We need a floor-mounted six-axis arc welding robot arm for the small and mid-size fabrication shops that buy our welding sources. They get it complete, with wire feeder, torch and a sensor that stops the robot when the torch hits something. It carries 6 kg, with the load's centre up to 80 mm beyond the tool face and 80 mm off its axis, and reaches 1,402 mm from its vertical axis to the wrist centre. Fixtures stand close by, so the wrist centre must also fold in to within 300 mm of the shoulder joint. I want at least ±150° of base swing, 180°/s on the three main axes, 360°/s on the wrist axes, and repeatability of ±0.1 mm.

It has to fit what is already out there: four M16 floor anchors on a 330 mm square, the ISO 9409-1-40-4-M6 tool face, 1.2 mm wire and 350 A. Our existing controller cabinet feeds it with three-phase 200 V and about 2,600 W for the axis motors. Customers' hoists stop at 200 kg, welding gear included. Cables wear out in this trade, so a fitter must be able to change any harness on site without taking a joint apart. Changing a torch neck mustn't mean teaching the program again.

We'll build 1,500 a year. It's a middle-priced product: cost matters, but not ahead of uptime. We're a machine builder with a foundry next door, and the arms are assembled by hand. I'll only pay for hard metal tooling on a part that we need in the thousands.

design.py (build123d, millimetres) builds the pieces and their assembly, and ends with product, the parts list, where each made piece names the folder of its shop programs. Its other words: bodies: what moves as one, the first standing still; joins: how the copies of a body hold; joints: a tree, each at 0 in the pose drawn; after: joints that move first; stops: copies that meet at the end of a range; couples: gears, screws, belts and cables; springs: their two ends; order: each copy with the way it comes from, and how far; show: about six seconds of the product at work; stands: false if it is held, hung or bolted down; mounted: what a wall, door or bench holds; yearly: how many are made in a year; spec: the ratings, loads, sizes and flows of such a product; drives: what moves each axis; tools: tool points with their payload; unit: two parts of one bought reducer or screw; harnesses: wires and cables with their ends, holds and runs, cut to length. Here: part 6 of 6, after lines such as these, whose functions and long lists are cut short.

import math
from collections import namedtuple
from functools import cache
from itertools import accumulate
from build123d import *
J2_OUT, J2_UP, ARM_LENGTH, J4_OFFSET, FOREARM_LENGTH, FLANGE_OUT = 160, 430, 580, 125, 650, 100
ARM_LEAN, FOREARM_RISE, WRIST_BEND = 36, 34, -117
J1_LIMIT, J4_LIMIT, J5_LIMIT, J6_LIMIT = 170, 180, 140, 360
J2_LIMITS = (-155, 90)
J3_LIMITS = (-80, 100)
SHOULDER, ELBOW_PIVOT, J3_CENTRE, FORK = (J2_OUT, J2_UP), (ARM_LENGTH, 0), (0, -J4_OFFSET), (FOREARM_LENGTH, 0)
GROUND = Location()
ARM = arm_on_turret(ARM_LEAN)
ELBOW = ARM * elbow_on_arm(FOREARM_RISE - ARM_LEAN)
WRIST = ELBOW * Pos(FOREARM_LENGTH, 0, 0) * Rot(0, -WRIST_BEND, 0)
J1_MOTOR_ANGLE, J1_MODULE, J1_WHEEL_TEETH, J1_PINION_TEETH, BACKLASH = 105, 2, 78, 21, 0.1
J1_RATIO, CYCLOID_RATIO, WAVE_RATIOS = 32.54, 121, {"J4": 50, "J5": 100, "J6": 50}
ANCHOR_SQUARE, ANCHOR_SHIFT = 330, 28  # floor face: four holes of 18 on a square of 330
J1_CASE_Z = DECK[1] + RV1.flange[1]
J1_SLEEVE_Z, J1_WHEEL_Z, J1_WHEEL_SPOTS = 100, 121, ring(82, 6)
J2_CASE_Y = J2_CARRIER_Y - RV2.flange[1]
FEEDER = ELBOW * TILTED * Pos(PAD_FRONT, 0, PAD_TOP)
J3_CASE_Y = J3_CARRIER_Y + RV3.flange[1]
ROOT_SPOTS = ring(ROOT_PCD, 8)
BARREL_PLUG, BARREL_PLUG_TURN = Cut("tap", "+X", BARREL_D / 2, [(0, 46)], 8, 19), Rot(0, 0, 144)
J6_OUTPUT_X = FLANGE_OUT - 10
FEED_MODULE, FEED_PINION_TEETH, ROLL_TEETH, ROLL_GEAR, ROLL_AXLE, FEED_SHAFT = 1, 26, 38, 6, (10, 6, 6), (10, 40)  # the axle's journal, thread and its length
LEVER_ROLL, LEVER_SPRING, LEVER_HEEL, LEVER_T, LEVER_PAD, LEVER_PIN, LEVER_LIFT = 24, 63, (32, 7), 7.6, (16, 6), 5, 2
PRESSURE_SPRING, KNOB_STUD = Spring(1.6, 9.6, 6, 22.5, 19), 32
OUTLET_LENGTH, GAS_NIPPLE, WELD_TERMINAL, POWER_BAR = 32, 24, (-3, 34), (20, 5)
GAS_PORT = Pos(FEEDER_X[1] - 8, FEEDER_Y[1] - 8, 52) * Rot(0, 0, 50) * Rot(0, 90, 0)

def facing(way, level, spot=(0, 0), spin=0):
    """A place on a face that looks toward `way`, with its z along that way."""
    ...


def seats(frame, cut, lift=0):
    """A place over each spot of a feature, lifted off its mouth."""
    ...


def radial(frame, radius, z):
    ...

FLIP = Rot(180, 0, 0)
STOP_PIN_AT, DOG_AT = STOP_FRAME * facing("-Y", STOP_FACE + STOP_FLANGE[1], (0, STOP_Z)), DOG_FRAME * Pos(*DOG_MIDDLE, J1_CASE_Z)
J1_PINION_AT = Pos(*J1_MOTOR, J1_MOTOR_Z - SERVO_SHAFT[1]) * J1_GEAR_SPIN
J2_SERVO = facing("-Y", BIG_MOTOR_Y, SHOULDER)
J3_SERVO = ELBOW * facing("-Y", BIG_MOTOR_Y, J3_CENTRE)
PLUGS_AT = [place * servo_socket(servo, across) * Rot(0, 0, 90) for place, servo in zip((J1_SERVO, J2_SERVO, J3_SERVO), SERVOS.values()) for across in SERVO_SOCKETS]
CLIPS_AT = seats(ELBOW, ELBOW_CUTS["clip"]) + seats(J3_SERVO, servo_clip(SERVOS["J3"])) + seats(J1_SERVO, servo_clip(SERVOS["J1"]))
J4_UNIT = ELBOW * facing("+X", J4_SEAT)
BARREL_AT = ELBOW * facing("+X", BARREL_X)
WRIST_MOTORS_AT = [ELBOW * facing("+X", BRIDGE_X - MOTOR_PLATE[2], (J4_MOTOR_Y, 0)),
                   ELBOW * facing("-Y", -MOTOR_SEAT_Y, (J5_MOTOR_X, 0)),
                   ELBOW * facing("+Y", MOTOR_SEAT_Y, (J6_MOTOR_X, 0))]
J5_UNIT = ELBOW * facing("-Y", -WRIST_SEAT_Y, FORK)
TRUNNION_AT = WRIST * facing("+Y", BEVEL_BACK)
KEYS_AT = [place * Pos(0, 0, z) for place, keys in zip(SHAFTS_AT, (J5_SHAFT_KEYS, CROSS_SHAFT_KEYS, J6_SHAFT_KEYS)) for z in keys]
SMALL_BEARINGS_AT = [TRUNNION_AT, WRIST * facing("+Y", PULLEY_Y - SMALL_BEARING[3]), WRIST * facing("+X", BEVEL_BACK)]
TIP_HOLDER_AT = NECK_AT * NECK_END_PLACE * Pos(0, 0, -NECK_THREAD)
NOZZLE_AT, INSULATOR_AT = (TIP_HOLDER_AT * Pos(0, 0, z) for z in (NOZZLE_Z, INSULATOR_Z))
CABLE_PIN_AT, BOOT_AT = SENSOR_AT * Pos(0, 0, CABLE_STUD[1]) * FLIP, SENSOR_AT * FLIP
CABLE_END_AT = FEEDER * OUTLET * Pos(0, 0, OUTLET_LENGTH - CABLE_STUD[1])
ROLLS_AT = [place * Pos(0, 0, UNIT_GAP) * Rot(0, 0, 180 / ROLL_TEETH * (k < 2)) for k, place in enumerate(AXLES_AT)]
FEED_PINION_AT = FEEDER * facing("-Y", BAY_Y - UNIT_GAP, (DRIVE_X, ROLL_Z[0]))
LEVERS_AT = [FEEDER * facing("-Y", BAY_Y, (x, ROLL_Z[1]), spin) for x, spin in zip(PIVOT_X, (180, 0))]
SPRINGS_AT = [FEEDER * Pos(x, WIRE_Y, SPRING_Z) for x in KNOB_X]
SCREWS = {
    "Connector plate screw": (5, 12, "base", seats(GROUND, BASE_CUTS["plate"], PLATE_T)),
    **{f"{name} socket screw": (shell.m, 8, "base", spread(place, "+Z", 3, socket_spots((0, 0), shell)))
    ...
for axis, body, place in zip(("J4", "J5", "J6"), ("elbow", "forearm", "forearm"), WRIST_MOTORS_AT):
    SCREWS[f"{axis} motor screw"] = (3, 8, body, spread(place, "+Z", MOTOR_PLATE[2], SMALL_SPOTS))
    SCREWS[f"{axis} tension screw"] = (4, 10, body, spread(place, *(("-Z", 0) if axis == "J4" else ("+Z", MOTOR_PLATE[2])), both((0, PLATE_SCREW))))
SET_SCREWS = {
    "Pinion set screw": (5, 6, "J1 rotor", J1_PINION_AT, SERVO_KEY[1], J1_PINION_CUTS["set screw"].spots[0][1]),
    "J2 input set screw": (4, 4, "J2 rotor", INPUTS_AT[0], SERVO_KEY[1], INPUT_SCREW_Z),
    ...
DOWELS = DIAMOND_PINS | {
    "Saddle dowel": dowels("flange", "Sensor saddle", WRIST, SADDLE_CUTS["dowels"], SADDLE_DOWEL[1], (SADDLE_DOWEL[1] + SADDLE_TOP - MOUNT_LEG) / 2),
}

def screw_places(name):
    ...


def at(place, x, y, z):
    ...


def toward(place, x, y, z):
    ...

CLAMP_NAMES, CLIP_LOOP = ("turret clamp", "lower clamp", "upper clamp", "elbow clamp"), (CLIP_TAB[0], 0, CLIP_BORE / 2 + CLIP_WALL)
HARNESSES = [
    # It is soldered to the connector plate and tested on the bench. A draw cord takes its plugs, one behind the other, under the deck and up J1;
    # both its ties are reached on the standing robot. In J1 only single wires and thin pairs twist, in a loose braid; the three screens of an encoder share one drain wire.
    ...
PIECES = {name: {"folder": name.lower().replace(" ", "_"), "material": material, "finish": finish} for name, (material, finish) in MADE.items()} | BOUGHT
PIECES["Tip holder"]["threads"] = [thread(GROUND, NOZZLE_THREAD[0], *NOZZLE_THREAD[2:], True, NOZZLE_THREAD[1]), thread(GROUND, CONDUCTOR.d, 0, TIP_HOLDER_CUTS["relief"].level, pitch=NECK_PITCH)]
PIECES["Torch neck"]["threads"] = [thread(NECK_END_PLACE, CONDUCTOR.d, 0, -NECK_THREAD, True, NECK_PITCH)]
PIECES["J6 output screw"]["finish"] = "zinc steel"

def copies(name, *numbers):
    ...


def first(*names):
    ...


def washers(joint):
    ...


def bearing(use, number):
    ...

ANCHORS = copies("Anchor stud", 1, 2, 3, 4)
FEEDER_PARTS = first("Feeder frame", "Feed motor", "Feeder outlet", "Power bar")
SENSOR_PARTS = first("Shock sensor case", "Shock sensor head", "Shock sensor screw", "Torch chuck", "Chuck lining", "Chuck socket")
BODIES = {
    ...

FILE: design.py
    "elbow": first("Elbow", "J3 reducer case", "J3 motor stator", "Elbow cover", "Sensor coupling", "J4 reducer housing", "J4 belt", "J4 bridge", "J4 motor stator",
                   "Motor plate", "Support bearing outer ring", "Feeder bracket", "Lifting eye", "Lead guide", "Insulating plate", "Gas valve", "Torch cable plug", "Torch cable guard", "Support sleeve",
                   "Cable liner", "Liner O-ring", "Terminal washer", "Terminal nut", "Terminal cap", "Feeder guard", "J3 case O-ring") + FEEDER_PARTS
             + copies("Roll axle", 1, 2) + copies("Pressure spring", 1, 2) + copies("Pressure knob", 1, 2) + copies("Feeder washer", *range(1, 9))
             + copies("Elbow back cover", 1, 2) + copies("Cover grommet", 1, 2) + copies("Cable clip", 1, 2) + ["Belt cover-1"]
             + ["Input seal-2", "Long tie post-2", "Sleeve clamp-2", "Clamp cap-4", "Power plug-3", "Encoder plug-3", "Grease plug-6", "Buffer-4"],
    "J3 rotor": first("J3 motor rotor", "J3 input gear"),
    "forearm": first("Forearm", "Forearm barrel", "Barrel plug", "J4 reducer output", "J4 shaft", "Support bearing inner ring", "J5 reducer housing", "J5 belt", "J6 belt", "Bearing cap",
                     "J5 motor stator", "J6 motor stator") + copies("Forearm cover", 1, 2) + copies("Motor plate", 2, 3) + ["Support bearing outer ring-2", "Short tie post-2"],
    "J4 input": first("J4 wave generator", "J4 pulley"),
    "J4 rotor": first("J4 motor rotor", "Motor pulley"),
    "wrist": first("Wrist", "J5 reducer output", "Wrist grease plug", "Trunnion", "J6 cap", "J6 reducer housing", "Cross shaft seal", "Trunnion O-ring", "Wrist O-ring")
             + copies("Shaft bearing outer ring", 1, 2, 3) + ["Support bearing inner ring-2"],
    "J5 input": first("J5 wave generator", "J5 shaft", "J5 pulley") + copies("Key", 1, 2),
    "J5 rotor": ["J5 motor rotor-1", "Motor pulley-2"],
    "flange": first("Tool flange", "Torch spacer", "Tool dowel", "Torch bracket", "Sensor saddle", "Thumb screw", "Torch neck", "Tip holder", "Contact tip", "Gas nozzle",
                    "Neck shank", "Neck sleeve", "Neck collar", "Neck jacket", "Torch insulator", "Insulator shell", "Nozzle insert",
                    "Neck liner", "Neck O-ring", "Torch cable pin", "Torch cable ferrule", "Torch cable boot") + SENSOR_PARTS + ["J6 reducer output-1"],
    "J6 input": ["J6 wave generator-1", "J6 shaft-1", "Mitre gear-2", "Shaft bearing inner ring-3"] + copies("Key", 5, 6),
    "cross shaft": first("Cross shaft", "Mitre gear", "J6 pulley") + copies("Shaft bearing inner ring", 1, 2) + copies("Key", 3, 4),
    "J6 rotor": ["J6 motor rotor-1", "Motor pulley-3"],
    "feed pinion": first("Feed pinion"),
    **{f"pressure arm {k}": [f"Pressure arm-{k}", f"Roll axle-{k + 2}"] for k in (1, 2)},
    **{f"roll {k}": [f"Feed roll-{k}"] for k in (1, 2, 3, 4)},
}
for name, (_, _, body, *_) in (SCREWS | SET_SCREWS | DOWELS).items():
    BODIES[body] += copies(name)


def hinge(name, on, moves, place, limits=None, drawn=0):
    """A joint about the z of a place; its limits are counted from the robot's zero, where it isn't drawn."""
    joint = {"name": name, "type": "hinge", "on": on, "moves": moves, "at": at(place, 0, 0, 0), "axis": toward(place, 0, 0, 1)}
    return joint | ({"range": [limit - drawn for limit in limits]} if limits else {})


def put(names, place, travel, way=1):
    """A step that comes in along the z of a place."""
    return {"put": [names] if isinstance(names, str) else names, "from": toward(place, 0, 0, way), "travel": travel}


def led_in(names, frame, *moves):
    """A step that comes in by several moves, given from its place outward."""
    return {"put": names, "path": [toward(frame, *move) for move in moves]}


def drive_in(name):
    return put(copies(name), screw_places(name)[0], (SCREWS | SET_SCREWS)[name][1] + 5)


def drive_each(name):
    """Screws that point different ways."""
    return [put(screw, place, SCREWS[name][1] + 5) for screw, place in zip(copies(name), screw_places(name))]


def press_in(name):
    return put(copies(name), screw_places(name)[0], DOWELS[name][1] + 5)


def bench(name, start, *steps):
    return {"group": name, "steps": [{"put": [start] if isinstance(start, str) else start}, *steps]}


def wrist_drive(number):
    axis, place = f"J{number + 3}", WRIST_MOTORS_AT[number - 1]
    return bench(f"{axis} drive", first(f"{axis} motor stator", f"{axis} motor rotor"), put(f"Motor plate-{number}", place, 30), drive_in(f"{axis} motor screw"),
                 put(f"Motor pulley-{number}", place, 20), drive_in(f"{axis} motor set screw"))


def geared_servo(axis, place):
    return bench(f"{axis} drive", first(f"{axis} motor stator", f"{axis} motor rotor"), put(f"{axis} input gear-1", place, 45), drive_in(f"{axis} input set screw"))


def sealed_reducer(axis, side):
    return bench(f"{axis} reducer", first(f"{axis} reducer carrier", f"{axis} reducer case"), put(f"{axis} case O-ring-1", side, 30))


def clamped_cover(link, *clamps):
    """The clamps are closed on the sleeve while it hangs out of its channel; they go in with it, and are screwed to the cover from outside."""
    steps = []
    for k, (number, half) in enumerate(clamps):
        name = CLAMP_NAMES[number - 1]
        steps += [bench(name, half, put(f"Clamp cap-{number}", LEFT, 30), put(copies(f"{link} clamp cap screw", 2 * k + 1, 2 * k + 2), LEFT, 30)), put(f"@{name}", RIGHT, 70)]
    return steps + [put(f"{link} cover-1", RIGHT, 20), drive_in(f"{link} clamp screw"), drive_in(f"{link} cover screw")]


def wave_unit(axis):
    return first(f"{axis} reducer housing", f"{axis} reducer output", f"{axis} wave generator")


def lay_keys(*numbers):
    return put(copies("Key", *numbers), radial(KEYS_AT[numbers[0] - 1], 0, 0), 5)


UP, DOWN, LEFT, RIGHT, BEHIND = (facing(way, 0) for way in ("+Z", "-Z", "+Y", "-Y", "-X"))
AHEAD, TOOLWARD = ELBOW * facing("+X", 0), WRIST * facing("+X", 0)
ORDER = [
    {"put": ["Base-1"]}, led_in(["Short tie post-1"], GROUND, (0, 0, 25), (-90, 0, 0)), press_in("J1 carrier dowel"), put("Port plug-1", LEFT, 15),
    *[put(name, UP, 120) for name in first("Deck bush", "J1 cable tube", "Tube liner", "Tube O-ring", "Grease way O-ring")],
    bench("J1 reducer", first("J1 reducer carrier", "J1 reducer case", "J1 centre gear"), put("J1 wheel-1", UP, 20), drive_in("J1 wheel screw"), put("J1 case O-ring-1", UP, 40)),
    bench("turret", "Turret-1", put("Tube seal-1", DOWN, 60), press_in("J1 case dowel"), put("Stop dog-1", DOWN, 25), drive_in("Stop dog screw"), put("@J1 reducer", DOWN, 60), drive_in("J1 case screw"),
          put("Zero block-1", DOWN, 20), drive_in("Zero block screw")),
    put("@turret", UP, 120), drive_in("J1 carrier screw"), put(copies("Grease plug", 1, 2) + ["Long tie post-1", "Short tie post-3"], UP, 140),
    led_in(["Gas union-1"], GROUND, (0, 0, 20), (-10, 15, 0), (0, 0, 120)),
    bench("stop", "Stop pin-1", put("Stop sleeve-1", STOP_PIN_AT, 40)), put("@stop", STOP_PIN_AT, 105, -1), drive_in("Stop pin screw"),
    bench("J1 drive", first("J1 motor stator", "J1 motor rotor"), put("J1 pinion-1", DOWN, 40), drive_in("Pinion set screw")),
    put("Motor O-ring-1", UP, 140), put("@J1 drive", UP, 400), drive_in("J1 motor screw"),
    sealed_reducer("J2", RIGHT), put("Input seal-1", RIGHT, 40), put(["Carrier O-ring-1", "Grease way O-ring-2"], RIGHT, 40), press_in("J2 carrier dowel"),
    put("@J2 reducer", RIGHT, 40), drive_in("J2 carrier screw"), put("Port plug-2", BEHIND, 15),
    geared_servo("J2", J2_SERVO), put("@J2 drive", LEFT, 120), drive_in("J2 motor screw"),
    bench("lower arm", "Lower arm-1", put(copies("Buffer", 1, 2), ARM, 20, -1), put("Buffer-3", ARM, 20), press_in("J2 case dowel"), press_in("J3 carrier dowel"),
          put("Carrier O-ring-2", LEFT, 20)),
    put("@lower arm", RIGHT, 60), put(washers("J2 case"), RIGHT, 40), drive_in("J2 case screw"),
    bench("J4 reducer", wave_unit("J4"), put("J4 pulley-1", AHEAD, 20, -1), drive_in("J4 pulley set screw")),
    bench("barrel", "Forearm barrel-1", put("J4 output dowel-1", AHEAD, 25, -1)), wrist_drive(1), sealed_reducer("J3", LEFT),
    bench("elbow", "Elbow-1", put("Input seal-2", RIGHT, 160), press_in("J3 case dowel"), put("@J3 reducer", RIGHT, 160), drive_in("J3 case screw"),
          put(["Grease plug-6", "Buffer-4"], AHEAD, 20, -1),
          put("@J4 reducer", AHEAD, 70), drive_in("J4 housing screw"), put("@barrel", AHEAD, 30), drive_in("J4 output screw"), put("J4 shaft-1", AHEAD, 180), drive_in("J4 shaft screw"),
          put(bearing("Support", 1), AHEAD, 200, -1), put("J4 belt-1", AHEAD, 200, -1),
          put("J4 bridge-1", AHEAD, 200, -1), drive_in("Bridge screw"),  # the bearing on its shaft centres the bridge, which is tightened before the belt pulls
          put("@J4 drive", AHEAD, 200, -1), drive_in("J4 tension screw"), put(first("Belt cover", "Sensor coupling"), LEFT, 20), drive_in("Belt cover screw"),
          led_in(["Long tie post-2"], ELBOW, (0, -14, 0), (-90, 0, 0))),
    put("@elbow", LEFT, 20), put(washers("J3 carrier"), RIGHT, 20), drive_in("J3 carrier screw"),
    geared_servo("J3", J3_SERVO), put("@J3 drive", LEFT, 140), drive_in("J3 motor screw"), put(copies("Grease plug", 3, 4, 5), RIGHT, 70),
    put("Hub cap-1", RIGHT, 70), drive_in("Hub cap screw"), *drive_each("J2 gauge screw"), *drive_each("J3 gauge screw"),
    put("Barrel plug-1", seats(BARREL_AT * BARREL_PLUG_TURN, BARREL_PLUG)[0], 15), press_in("Forearm root dowel"),
    put("Forearm-1", AHEAD, 20), *[led_in([screw], ELBOW, (17, 0, 0), (0, *spot)) for screw, spot in zip(copies("Forearm root screw"), ROOT_SPOTS)],
    led_in(["Short tie post-2"], ELBOW, (0, 0, 20), (0, -40, 0)),
    bench("J6 shaft", "J6 shaft-1", put(bearing("Shaft", 3), TOOLWARD, 25, -1), lay_keys(5, 6)),
    bench("J6 reducer", wave_unit("J6"), put("@J6 shaft", TOOLWARD, 20, -1), put("Tool flange-1", TOOLWARD, 10), drive_in("J6 output screw")),
    bench("wrist", "Wrist-1", put("@J6 reducer", TOOLWARD, 70), put("J6 cap-1", TOOLWARD, 30), drive_in("J6 housing screw"),
          led_in(["Mitre gear-2"], WRIST, (-16, 0, 0), (0, -60, 0)), drive_in("J6 gear set screw"), put("Wrist grease plug-1", WRIST, 15), put("Wrist O-ring-1", RIGHT, 10)),
    bench("J5 shaft", "J5 shaft-1", lay_keys(1, 2)), bench("J5 reducer", wave_unit("J5"), put("@J5 shaft", LEFT, 40)),
    put("@wrist", TOOLWARD, 120), put("@J5 reducer", RIGHT, 30), drive_in("J5 housing screw"), put(copies("J5 output screw"), LEFT, 100),
    bench("cross shaft", "Cross shaft-1", put(bearing("Shaft", 2), LEFT, 25), lay_keys(4)),
    bench("trunnion", "Trunnion-1", put("Cross shaft seal-1", RIGHT, 15), put("@cross shaft", LEFT, 50), put(bearing("Shaft", 1), RIGHT, 25), lay_keys(3),
          put("Mitre gear-1", RIGHT, 20), drive_in("Cross gear set screw"), put("Trunnion O-ring-1", RIGHT, 30)),
    put("@trunnion", LEFT, 60), drive_in("Trunnion screw"), put(bearing("Support", 2), LEFT, 30), put("Bearing cap-1", LEFT, 30), drive_in("Bearing cap screw"),
    wrist_drive(2), put("@J5 drive", RIGHT, 120), drive_in("J5 tension screw"), put("J5 belt-1", RIGHT, 15), put("J5 pulley-1", RIGHT, 20), drive_in("J5 pulley set screw"),
    wrist_drive(3), put("@J6 drive", LEFT, 120), drive_in("J6 tension screw"), put("J6 belt-1", LEFT, 15), put("J6 pulley-1", LEFT, 20), drive_in("J6 pulley set screw"),
    bench("connector plate", "Connector plate-1", put(first("Power socket", "Signal socket", "Gas inlet"), BEHIND, 20), drive_in("Power socket screw"), drive_in("Signal socket screw"),
          drive_in("Earth screw"), *[put(name, BEHIND, 15, -1) for name in ("Gas inlet nut-1", "Earth washer-1", "Earth nut-1", "Earth nut-2")]),
    put("Earth washer-2", BEHIND, 90), put("Base bond screw-1", BEHIND, 90), put("@connector plate", BEHIND, 30), drive_in("Connector plate screw"),
    led_in(first("Power plug", "Encoder plug"), GROUND, (0, -10, 0), (0, 0, 80)), *[put([f"Power plug-{k}", f"Encoder plug-{k}"], PLUGS_AT[2 * k - 2], 12) for k in (2, 3)],
    put("Cable clip-3", RIGHT, 20), put("J1 clip screw-1", RIGHT, 220), put("Pillar grommet-1", LEFT, 20), put("Earth washer-3", RIGHT, 50), put("Arm bond screw-1", RIGHT, 60),
    bench("box lid", "Box lid-1", put(copies("Standoff", 1, 2, 3), UP, 15), put("Battery board-1", DOWN, 10), drive_in("Board screw")),
    put("@box lid", UP, 50), drive_in("Box lid screw"),
    *clamped_cover("Turret", (1, "Sleeve clamp-1")), *clamped_cover("Arm", (2, "Arm sleeve clamp-1"), (3, "Arm sleeve clamp-2")), *clamped_cover("Elbow", (4, "Sleeve clamp-2")),
    put("Breather-1", RIGHT, 20), put("Turret lid-1", UP, 30), drive_in("Turret lid screw"),
    put("Elbow back cover-2", AHEAD, 20, -1), put(copies("Back cover screw", 2, 4, 6), AHEAD, 15, -1), put(copies("Cover grommet", 1, 2), ELBOW, 20),
    led_in(["Elbow back cover-1"], ELBOW, (0, 0, 14), (-20, 0, 0)), put(copies("Back cover screw", 1, 3, 5), AHEAD, 15, -1),
    *[put(f"Cable clip-{k}", place, 20) for k, place in enumerate(CLIPS_AT[:2], 1)], put("J3 clip screw-1", CLIPS_AT[0], 15), led_in(["J3 clip screw-2"], ELBOW, (0, 0, -80), (0, 260, 0)),
    put("Forearm cover-1", RIGHT, 20), drive_in("Right cover screw"), put("Forearm cover-2", LEFT, 20), drive_in("Left cover screw"),
    put("Feeder bracket-1", FEEDER, 20), drive_in("Bracket screw"), put("Lifting eye-1", FEEDER, 25), put("Lead guide-1", FEEDER, 20), drive_in("Guide screw"),
    put("Gas valve-1", FEEDER, 20), drive_in("Valve screw"),
    *[bench(f"roll pair {k}", f"Feed roll-{k}", put(f"Feed roll-{k + 2}", FEEDER, 10)) for k in (1, 2)],
    bench("feeder", FEEDER_PARTS + ["Feed pinion-1"] + copies("Pressure arm", 1, 2), *[put(f"@roll pair {k}", RIGHT, 45) for k in (1, 2)], put(copies("Roll axle", 1, 2, 3, 4), RIGHT, 45),
          *[put(copies(name, 1, 2), FEEDER, 45) for name in ("Pressure spring", "Pressure knob")], put("Feeder guard-1", RIGHT, 10), drive_in("Guard screw"),
          *[put(name, RIGHT, 30) for name in first("Terminal washer", "Terminal nut", "Terminal cap")],
          put("Insulating plate-1", FEEDER, 20, -1), put(copies("Feeder washer", 1, 2, 3, 4), FEEDER, 5, -1), drive_in("Feeder screw")),
    put("@feeder", FEEDER, 30), put(copies("Feeder washer", 5, 6, 7, 8), FEEDER, 5), drive_in("Insulating plate screw"),
    put("Tool dowel-1", TOOLWARD, 15), put("Torch spacer-1", TOOLWARD, 40), put("Torch bracket-1", TOOLWARD, 20), drive_in("Tool screw"),
    bench("conductor", "Neck shank-1", put("Torch neck-1", TOOLWARD, 15)),
    bench("torch neck", "@conductor", {"put": ["Neck sleeve-1"], "along": "Torch neck-1"}, *[{"put": [name], "along": "Neck sleeve-1"} for name in first("Neck collar", "Neck jacket")],
          put("Tip holder-1", TIP_HOLDER_AT, 20), put("Contact tip-1", TIP_HOLDER_AT, 15), put(first("Torch insulator", "Insulator shell"), TIP_HOLDER_AT, 100),
          put(first("Gas nozzle", "Nozzle insert"), TIP_HOLDER_AT, 70), {"put": ["Neck liner-1"], "in_place": "threaded"}),
    bench("saddle", "Sensor saddle-1", press_in("Saddle dowel")), put("@saddle", WRIST, 15), drive_in("Saddle screw"),
    bench("torch", SENSOR_PARTS, put("Neck O-ring-1", TOOLWARD, 40), put("@torch neck", TOOLWARD, 45), put("Thumb screw-1", WRIST, 20)),
    put("@torch", WRIST, 20), drive_in("Sensor screw"),
    put(first("Torch cable pin", "Torch cable ferrule", "Torch cable boot"), BOOT_AT, 20),
    bench("cable end", first("Torch cable plug", "Torch cable guard", "Support sleeve", "Cable liner"), put("Liner O-ring-1", CABLE_END_AT, 10, -1)), put("@cable end", CABLE_END_AT, 70),
    put(ANCHORS, DOWN, 45),

    *[led_in(copies(name, k, k + 2), GROUND, (0, 0, 50), (0, side * 100, 0)) for name in ("Anchor washer", "Anchor nut") for k, side in ((1, 1), (2, -1))],
]

product = {
    "name": "Six-axis arc welding robot",
    "yearly": 1500,
    "pieces": PIECES,
    "bodies": BODIES,
    "joins": [
        *[[standoff, "Box lid-1", "press"] for standoff in copies("Standoff", 1, 2, 3)],
        ["Tube seal-1", "Turret-1", "press"], ["Input seal-1", "Turret-1", "press"], ["Input seal-2", "Elbow-1", "press"],
        ["Cross shaft seal-1", "Trunnion-1", "press"], ["Tube liner-1", "J1 cable tube-1", "press"], ["Stop sleeve-1", "Stop pin-1", "press"],
        ["J5 shaft-1", "J5 wave generator-1", "press"], ["J6 shaft-1", "J6 wave generator-1", "press"],
        ["Support bearing inner ring-1", "J4 shaft-1", "press"], ["Support bearing inner ring-2", "Trunnion-1", "press"],
        *[[f"Shaft bearing inner ring-{k}", shaft, "press"] for k, shaft in enumerate(first("Cross shaft", "Cross shaft", "J6 shaft"), 1)],
        *[[pin, host, "press"] for name, (*_, host) in DOWELS.items() for pin in copies(name)],
        ["Shaft bearing outer ring-3", "Wrist-1", "glue"],  # removable retaining compound, which sets once the J6 reducer is screwed home
        ["Tool dowel-1", "Tool flange-1", "press"], ["Terminal cap-1", "Power bar-1", "press"], ["Support sleeve-1", "Torch cable plug-1", "press"],
        ["Torch cable guard-1", "Torch cable plug-1", "press"], ["Support sleeve-1", "Torch cable guard-1", "press"],
        ["Torch neck-1", "Neck shank-1", "solder"],  # silver solder; the neck is then bent in a fixture that takes the shank's keyway
        ["Neck collar-1", "Neck shank-1", "glue"], ["Neck jacket-1", "Neck collar-1", "glue"],  # heat-cured epoxy, after the soldering
    ],
    "joints": [
        hinge("J1", "base", "turret", Pos(0, 0, J1_CASE_Z), (-J1_LIMIT, J1_LIMIT)),
        hinge("J2", "turret", "lower arm", facing("-Y", J2_CASE_Y, SHOULDER), J2_LIMITS, ARM_LEAN),
        hinge("J3", "lower arm", "elbow", ELBOW * facing("-Y", J3_CASE_Y, J3_CENTRE), J3_LIMITS, FOREARM_RISE - ARM_LEAN),
        hinge("J4", "elbow", "forearm", BARREL_AT, (-J4_LIMIT, J4_LIMIT)),
        # With the torch fitted, J5 has its whole swing when the torch stands to the side, and J6 its whole turns when the wrist is straight:
        # otherwise the torch's boot meets the forearm. The controller's interference limits keep the wrist to this.
        hinge("J5", "forearm", "wrist", WRIST * RIGHT, (-J5_LIMIT, J5_LIMIT), WRIST_BEND) | {"after": {"J6": -90}},
        hinge("J6", "wrist", "flange", WRIST * facing("+X", J6_OUTPUT_X), (-J6_LIMIT, J6_LIMIT)) | {"after": {"J5": -WRIST_BEND}},
        hinge("J1 centre gear", "turret", "J1 centre gear", Pos(0, 0, J1_WHEEL_Z)),
        hinge("J1 rotor", "turret", "J1 rotor", J1_PINION_AT),
        hinge("J2 rotor", "turret", "J2 rotor", J2_SERVO),
        hinge("J3 rotor", "elbow", "J3 rotor", J3_SERVO),
        hinge("J4 input", "elbow", "J4 input", J4_UNIT),
        hinge("J4 rotor", "elbow", "J4 rotor", WRIST_MOTORS_AT[0]),
        hinge("J5 input", "forearm", "J5 input", J5_UNIT),
        hinge("J5 rotor", "forearm", "J5 rotor", WRIST_MOTORS_AT[1]),
        hinge("J6 input", "wrist", "J6 input", SMALL_BEARINGS_AT[2]),
        hinge("cross shaft", "wrist", "cross shaft", TRUNNION_AT),
        hinge("J6 rotor", "forearm", "J6 rotor", WRIST_MOTORS_AT[2]),
        hinge("feed", "elbow", "feed pinion", FEED_PINION_AT),
        hinge("pressure arm 1", "elbow", "pressure arm 1", LEVERS_AT[0] * FLIP, (0, LEVER_LIFT)),
        hinge("pressure arm 2", "elbow", "pressure arm 2", LEVERS_AT[1], (0, LEVER_LIFT)),
        *[hinge(f"roll {k}", body, f"roll {k}", place) for k, (body, place) in enumerate(zip(("elbow", "elbow", "pressure arm 1", "pressure arm 2"), ROLLS_AT), 1)],
    ],
    "stops": [{"joint": f"pressure arm {k}", "at": end, "between": [f"Pressure arm-{k}", "Feeder frame-1"]} for k in (1, 2) for end in (0, LEVER_LIFT)],
    "springs": [
        {"copy": f"Pressure spring-{k}", "from": ["elbow", at(place, 0, 0, PRESSURE_SPRING.fitted)], "to": [f"pressure arm {k}", at(place, 0, 0, 0)]} for k, place in enumerate(SPRINGS_AT, 1)
    ],
    "couples": [
        {"follows": "J1 centre gear", "drive": "J1", "ratio": J1_RATIO, "between": first("J1 centre gear", "J1 reducer carrier"), "unit": True},
        {"follows": "J1 rotor", "drive": "J1 centre gear", "ratio": -J1_WHEEL_TEETH / J1_PINION_TEETH, "between": first("J1 pinion", "J1 wheel")},
        {"follows": "J2 rotor", "drive": "J2", "ratio": 1 - CYCLOID_RATIO, "between": first("J2 input gear", "J2 reducer case"), "unit": True},
        {"follows": "J3 rotor", "drive": "J3", "ratio": -CYCLOID_RATIO, "between": first("J3 input gear", "J3 reducer carrier"), "unit": True},
        {"follows": "J4 input", "drive": "J4", "ratio": -WAVE_RATIOS["J4"], "between": first("J4 wave generator", "J4 reducer output"), "unit": True},
        {"follows": "J4 rotor", "drive": "J4 input", "between": ["Motor pulley-1", "J4 pulley-1"], "belt": "J4 belt-1"},
        {"follows": "J5 input", "drive": "J5", "ratio": -WAVE_RATIOS["J5"], "between": first("J5 wave generator", "J5 reducer output"), "unit": True},
        {"follows": "J5 rotor", "drive": "J5 input", "between": ["Motor pulley-2", "J5 pulley-1"], "belt": "J5 belt-1"},
        {"follows": "J6 input", "drive": "J6", "ratio": -WAVE_RATIOS["J6"], "between": first("J6 wave generator", "J6 reducer output"), "unit": True},
        {"follows": "cross shaft", "drive": "J6 input", "ratio": -1, "between": ["Mitre gear-1", "Mitre gear-2"]},
        # The cross shaft lies on J5, so this rotor also turns one to one with J5, and the controller allows for it; a couple follows one joint
        {"follows": "J6 rotor", "drive": "cross shaft", "between": ["Motor pulley-3", "J6 pulley-1"], "belt": "J6 belt-1"},
        *[{"follows": f"roll {k}", "drive": "feed", "ratio": -FEED_PINION_TEETH / ROLL_TEETH, "between": [f"Feed roll-{k}", "Feed pinion-1"]} for k in (1, 2)],
        *[{"follows": f"roll {k + 2}", "drive": f"roll {k}", "ratio": -1, "between": [f"Feed roll-{k + 2}", f"Feed roll-{k}"]} for k in (1, 2)],
    ],
    # Motor torques 3.8, 4.8, 2.4, 0.48 and 0.32 N m (three times that at peak), times ratio, at 0.75 (cycloid), 0.65 (J5, J6) or 0.45 (J4, lightly loaded), within what each reducer bears.
    # Top speed is for transfers: the large motors then turn at 4,240 rpm, where they give 45 per cent of these torques, and the small ones at 5,250 rpm.
    "drives": [
        {"joint": "J1", "by": first("J1 motor stator", "J1 motor rotor"), "rated": 340, "peak": 900, "speed": 210, "brake": True},
        {"joint": "J2", "by": first("J2 motor stator", "J2 motor rotor"), "rated": 410, "peak": 1030, "speed": 210, "brake": True},
        {"joint": "J3", "by": first("J3 motor stator", "J3 motor rotor"), "rated": 215, "peak": 610, "speed": 210, "brake": True},
        {"joint": "J4", "by": first("J4 motor stator", "J4 motor rotor"), "rated": 15.5, "peak": 46, "speed": 420, "brake": True},
        {"joint": "J5", "by": first("J5 motor stator", "J5 motor rotor"), "rated": 15.5, "peak": 34, "speed": 420, "brake": True},
        {"joint": "J6", "by": first("J6 motor stator", "J6 motor rotor"), "rated": 10, "peak": 23, "speed": 620, "brake": True, "with": "J5"},
        # 80 W through a worm at 0.6: the rolls push the wire with 130 N at 22 m a minute.
        {"joint": "feed", "by": first("Feed motor", "Feed pinion"), "rated": 1.7, "peak": 3.4, "speed": 1600},
    ],
    "tools": [{"on": "Tool flange-1", "at": at(WRIST, FLANGE_OUT, 0, 0), "payload_kg": 6}],
    "harnesses": HARNESSES,
    "order": ORDER,
    "show": [
        {"move": {"J1": -87, "J2": -30, "J3": -10, "J5": 25}, "seconds": 1.2},
        {"move": {"J1": -30, "J2": -70, "J3": -5, "J4": -25, "J5": 70, "J6": 30}, "seconds": 1},
        {"move": {"J1": 30, "J4": 25, "J6": -30, "feed": 1080}, "seconds": 2, "steady": True},
        {"move": {"J1": 87, "J2": -20, "J3": -10, "J4": 0, "J5": 45, "J6": 0}, "seconds": 1.2},
        {"move": {"J1": 0, "J2": 0, "J3": 0, "J5": 0}, "seconds": 1.2},
    ],
    "stands": False,
    "mounted": ["Base-1"] + ANCHORS,
    "spec": {"grams": 167000, "volts": 200, "watts": 2600, "mates": [["Tool flange-1", "PCD 40"], ["Base-1", f"holes {ANCHOR_SQUARE}"]],
             "flows": [{"of": "argon", "bar": 0.2, "in": at(FEEDER * GAS_PORT, 0, 0, GAS_NIPPLE - 4), "out": at(CABLE_END_AT, 2.5, 0, 52), "bore": 0.8},
                       {"of": "argon", "bar": 0.2, "in": at(CABLE_PIN_AT, 0, 0, 20), "out": at(NOZZLE_AT, 5.5, 0, 60), "bore": 1}]},
}
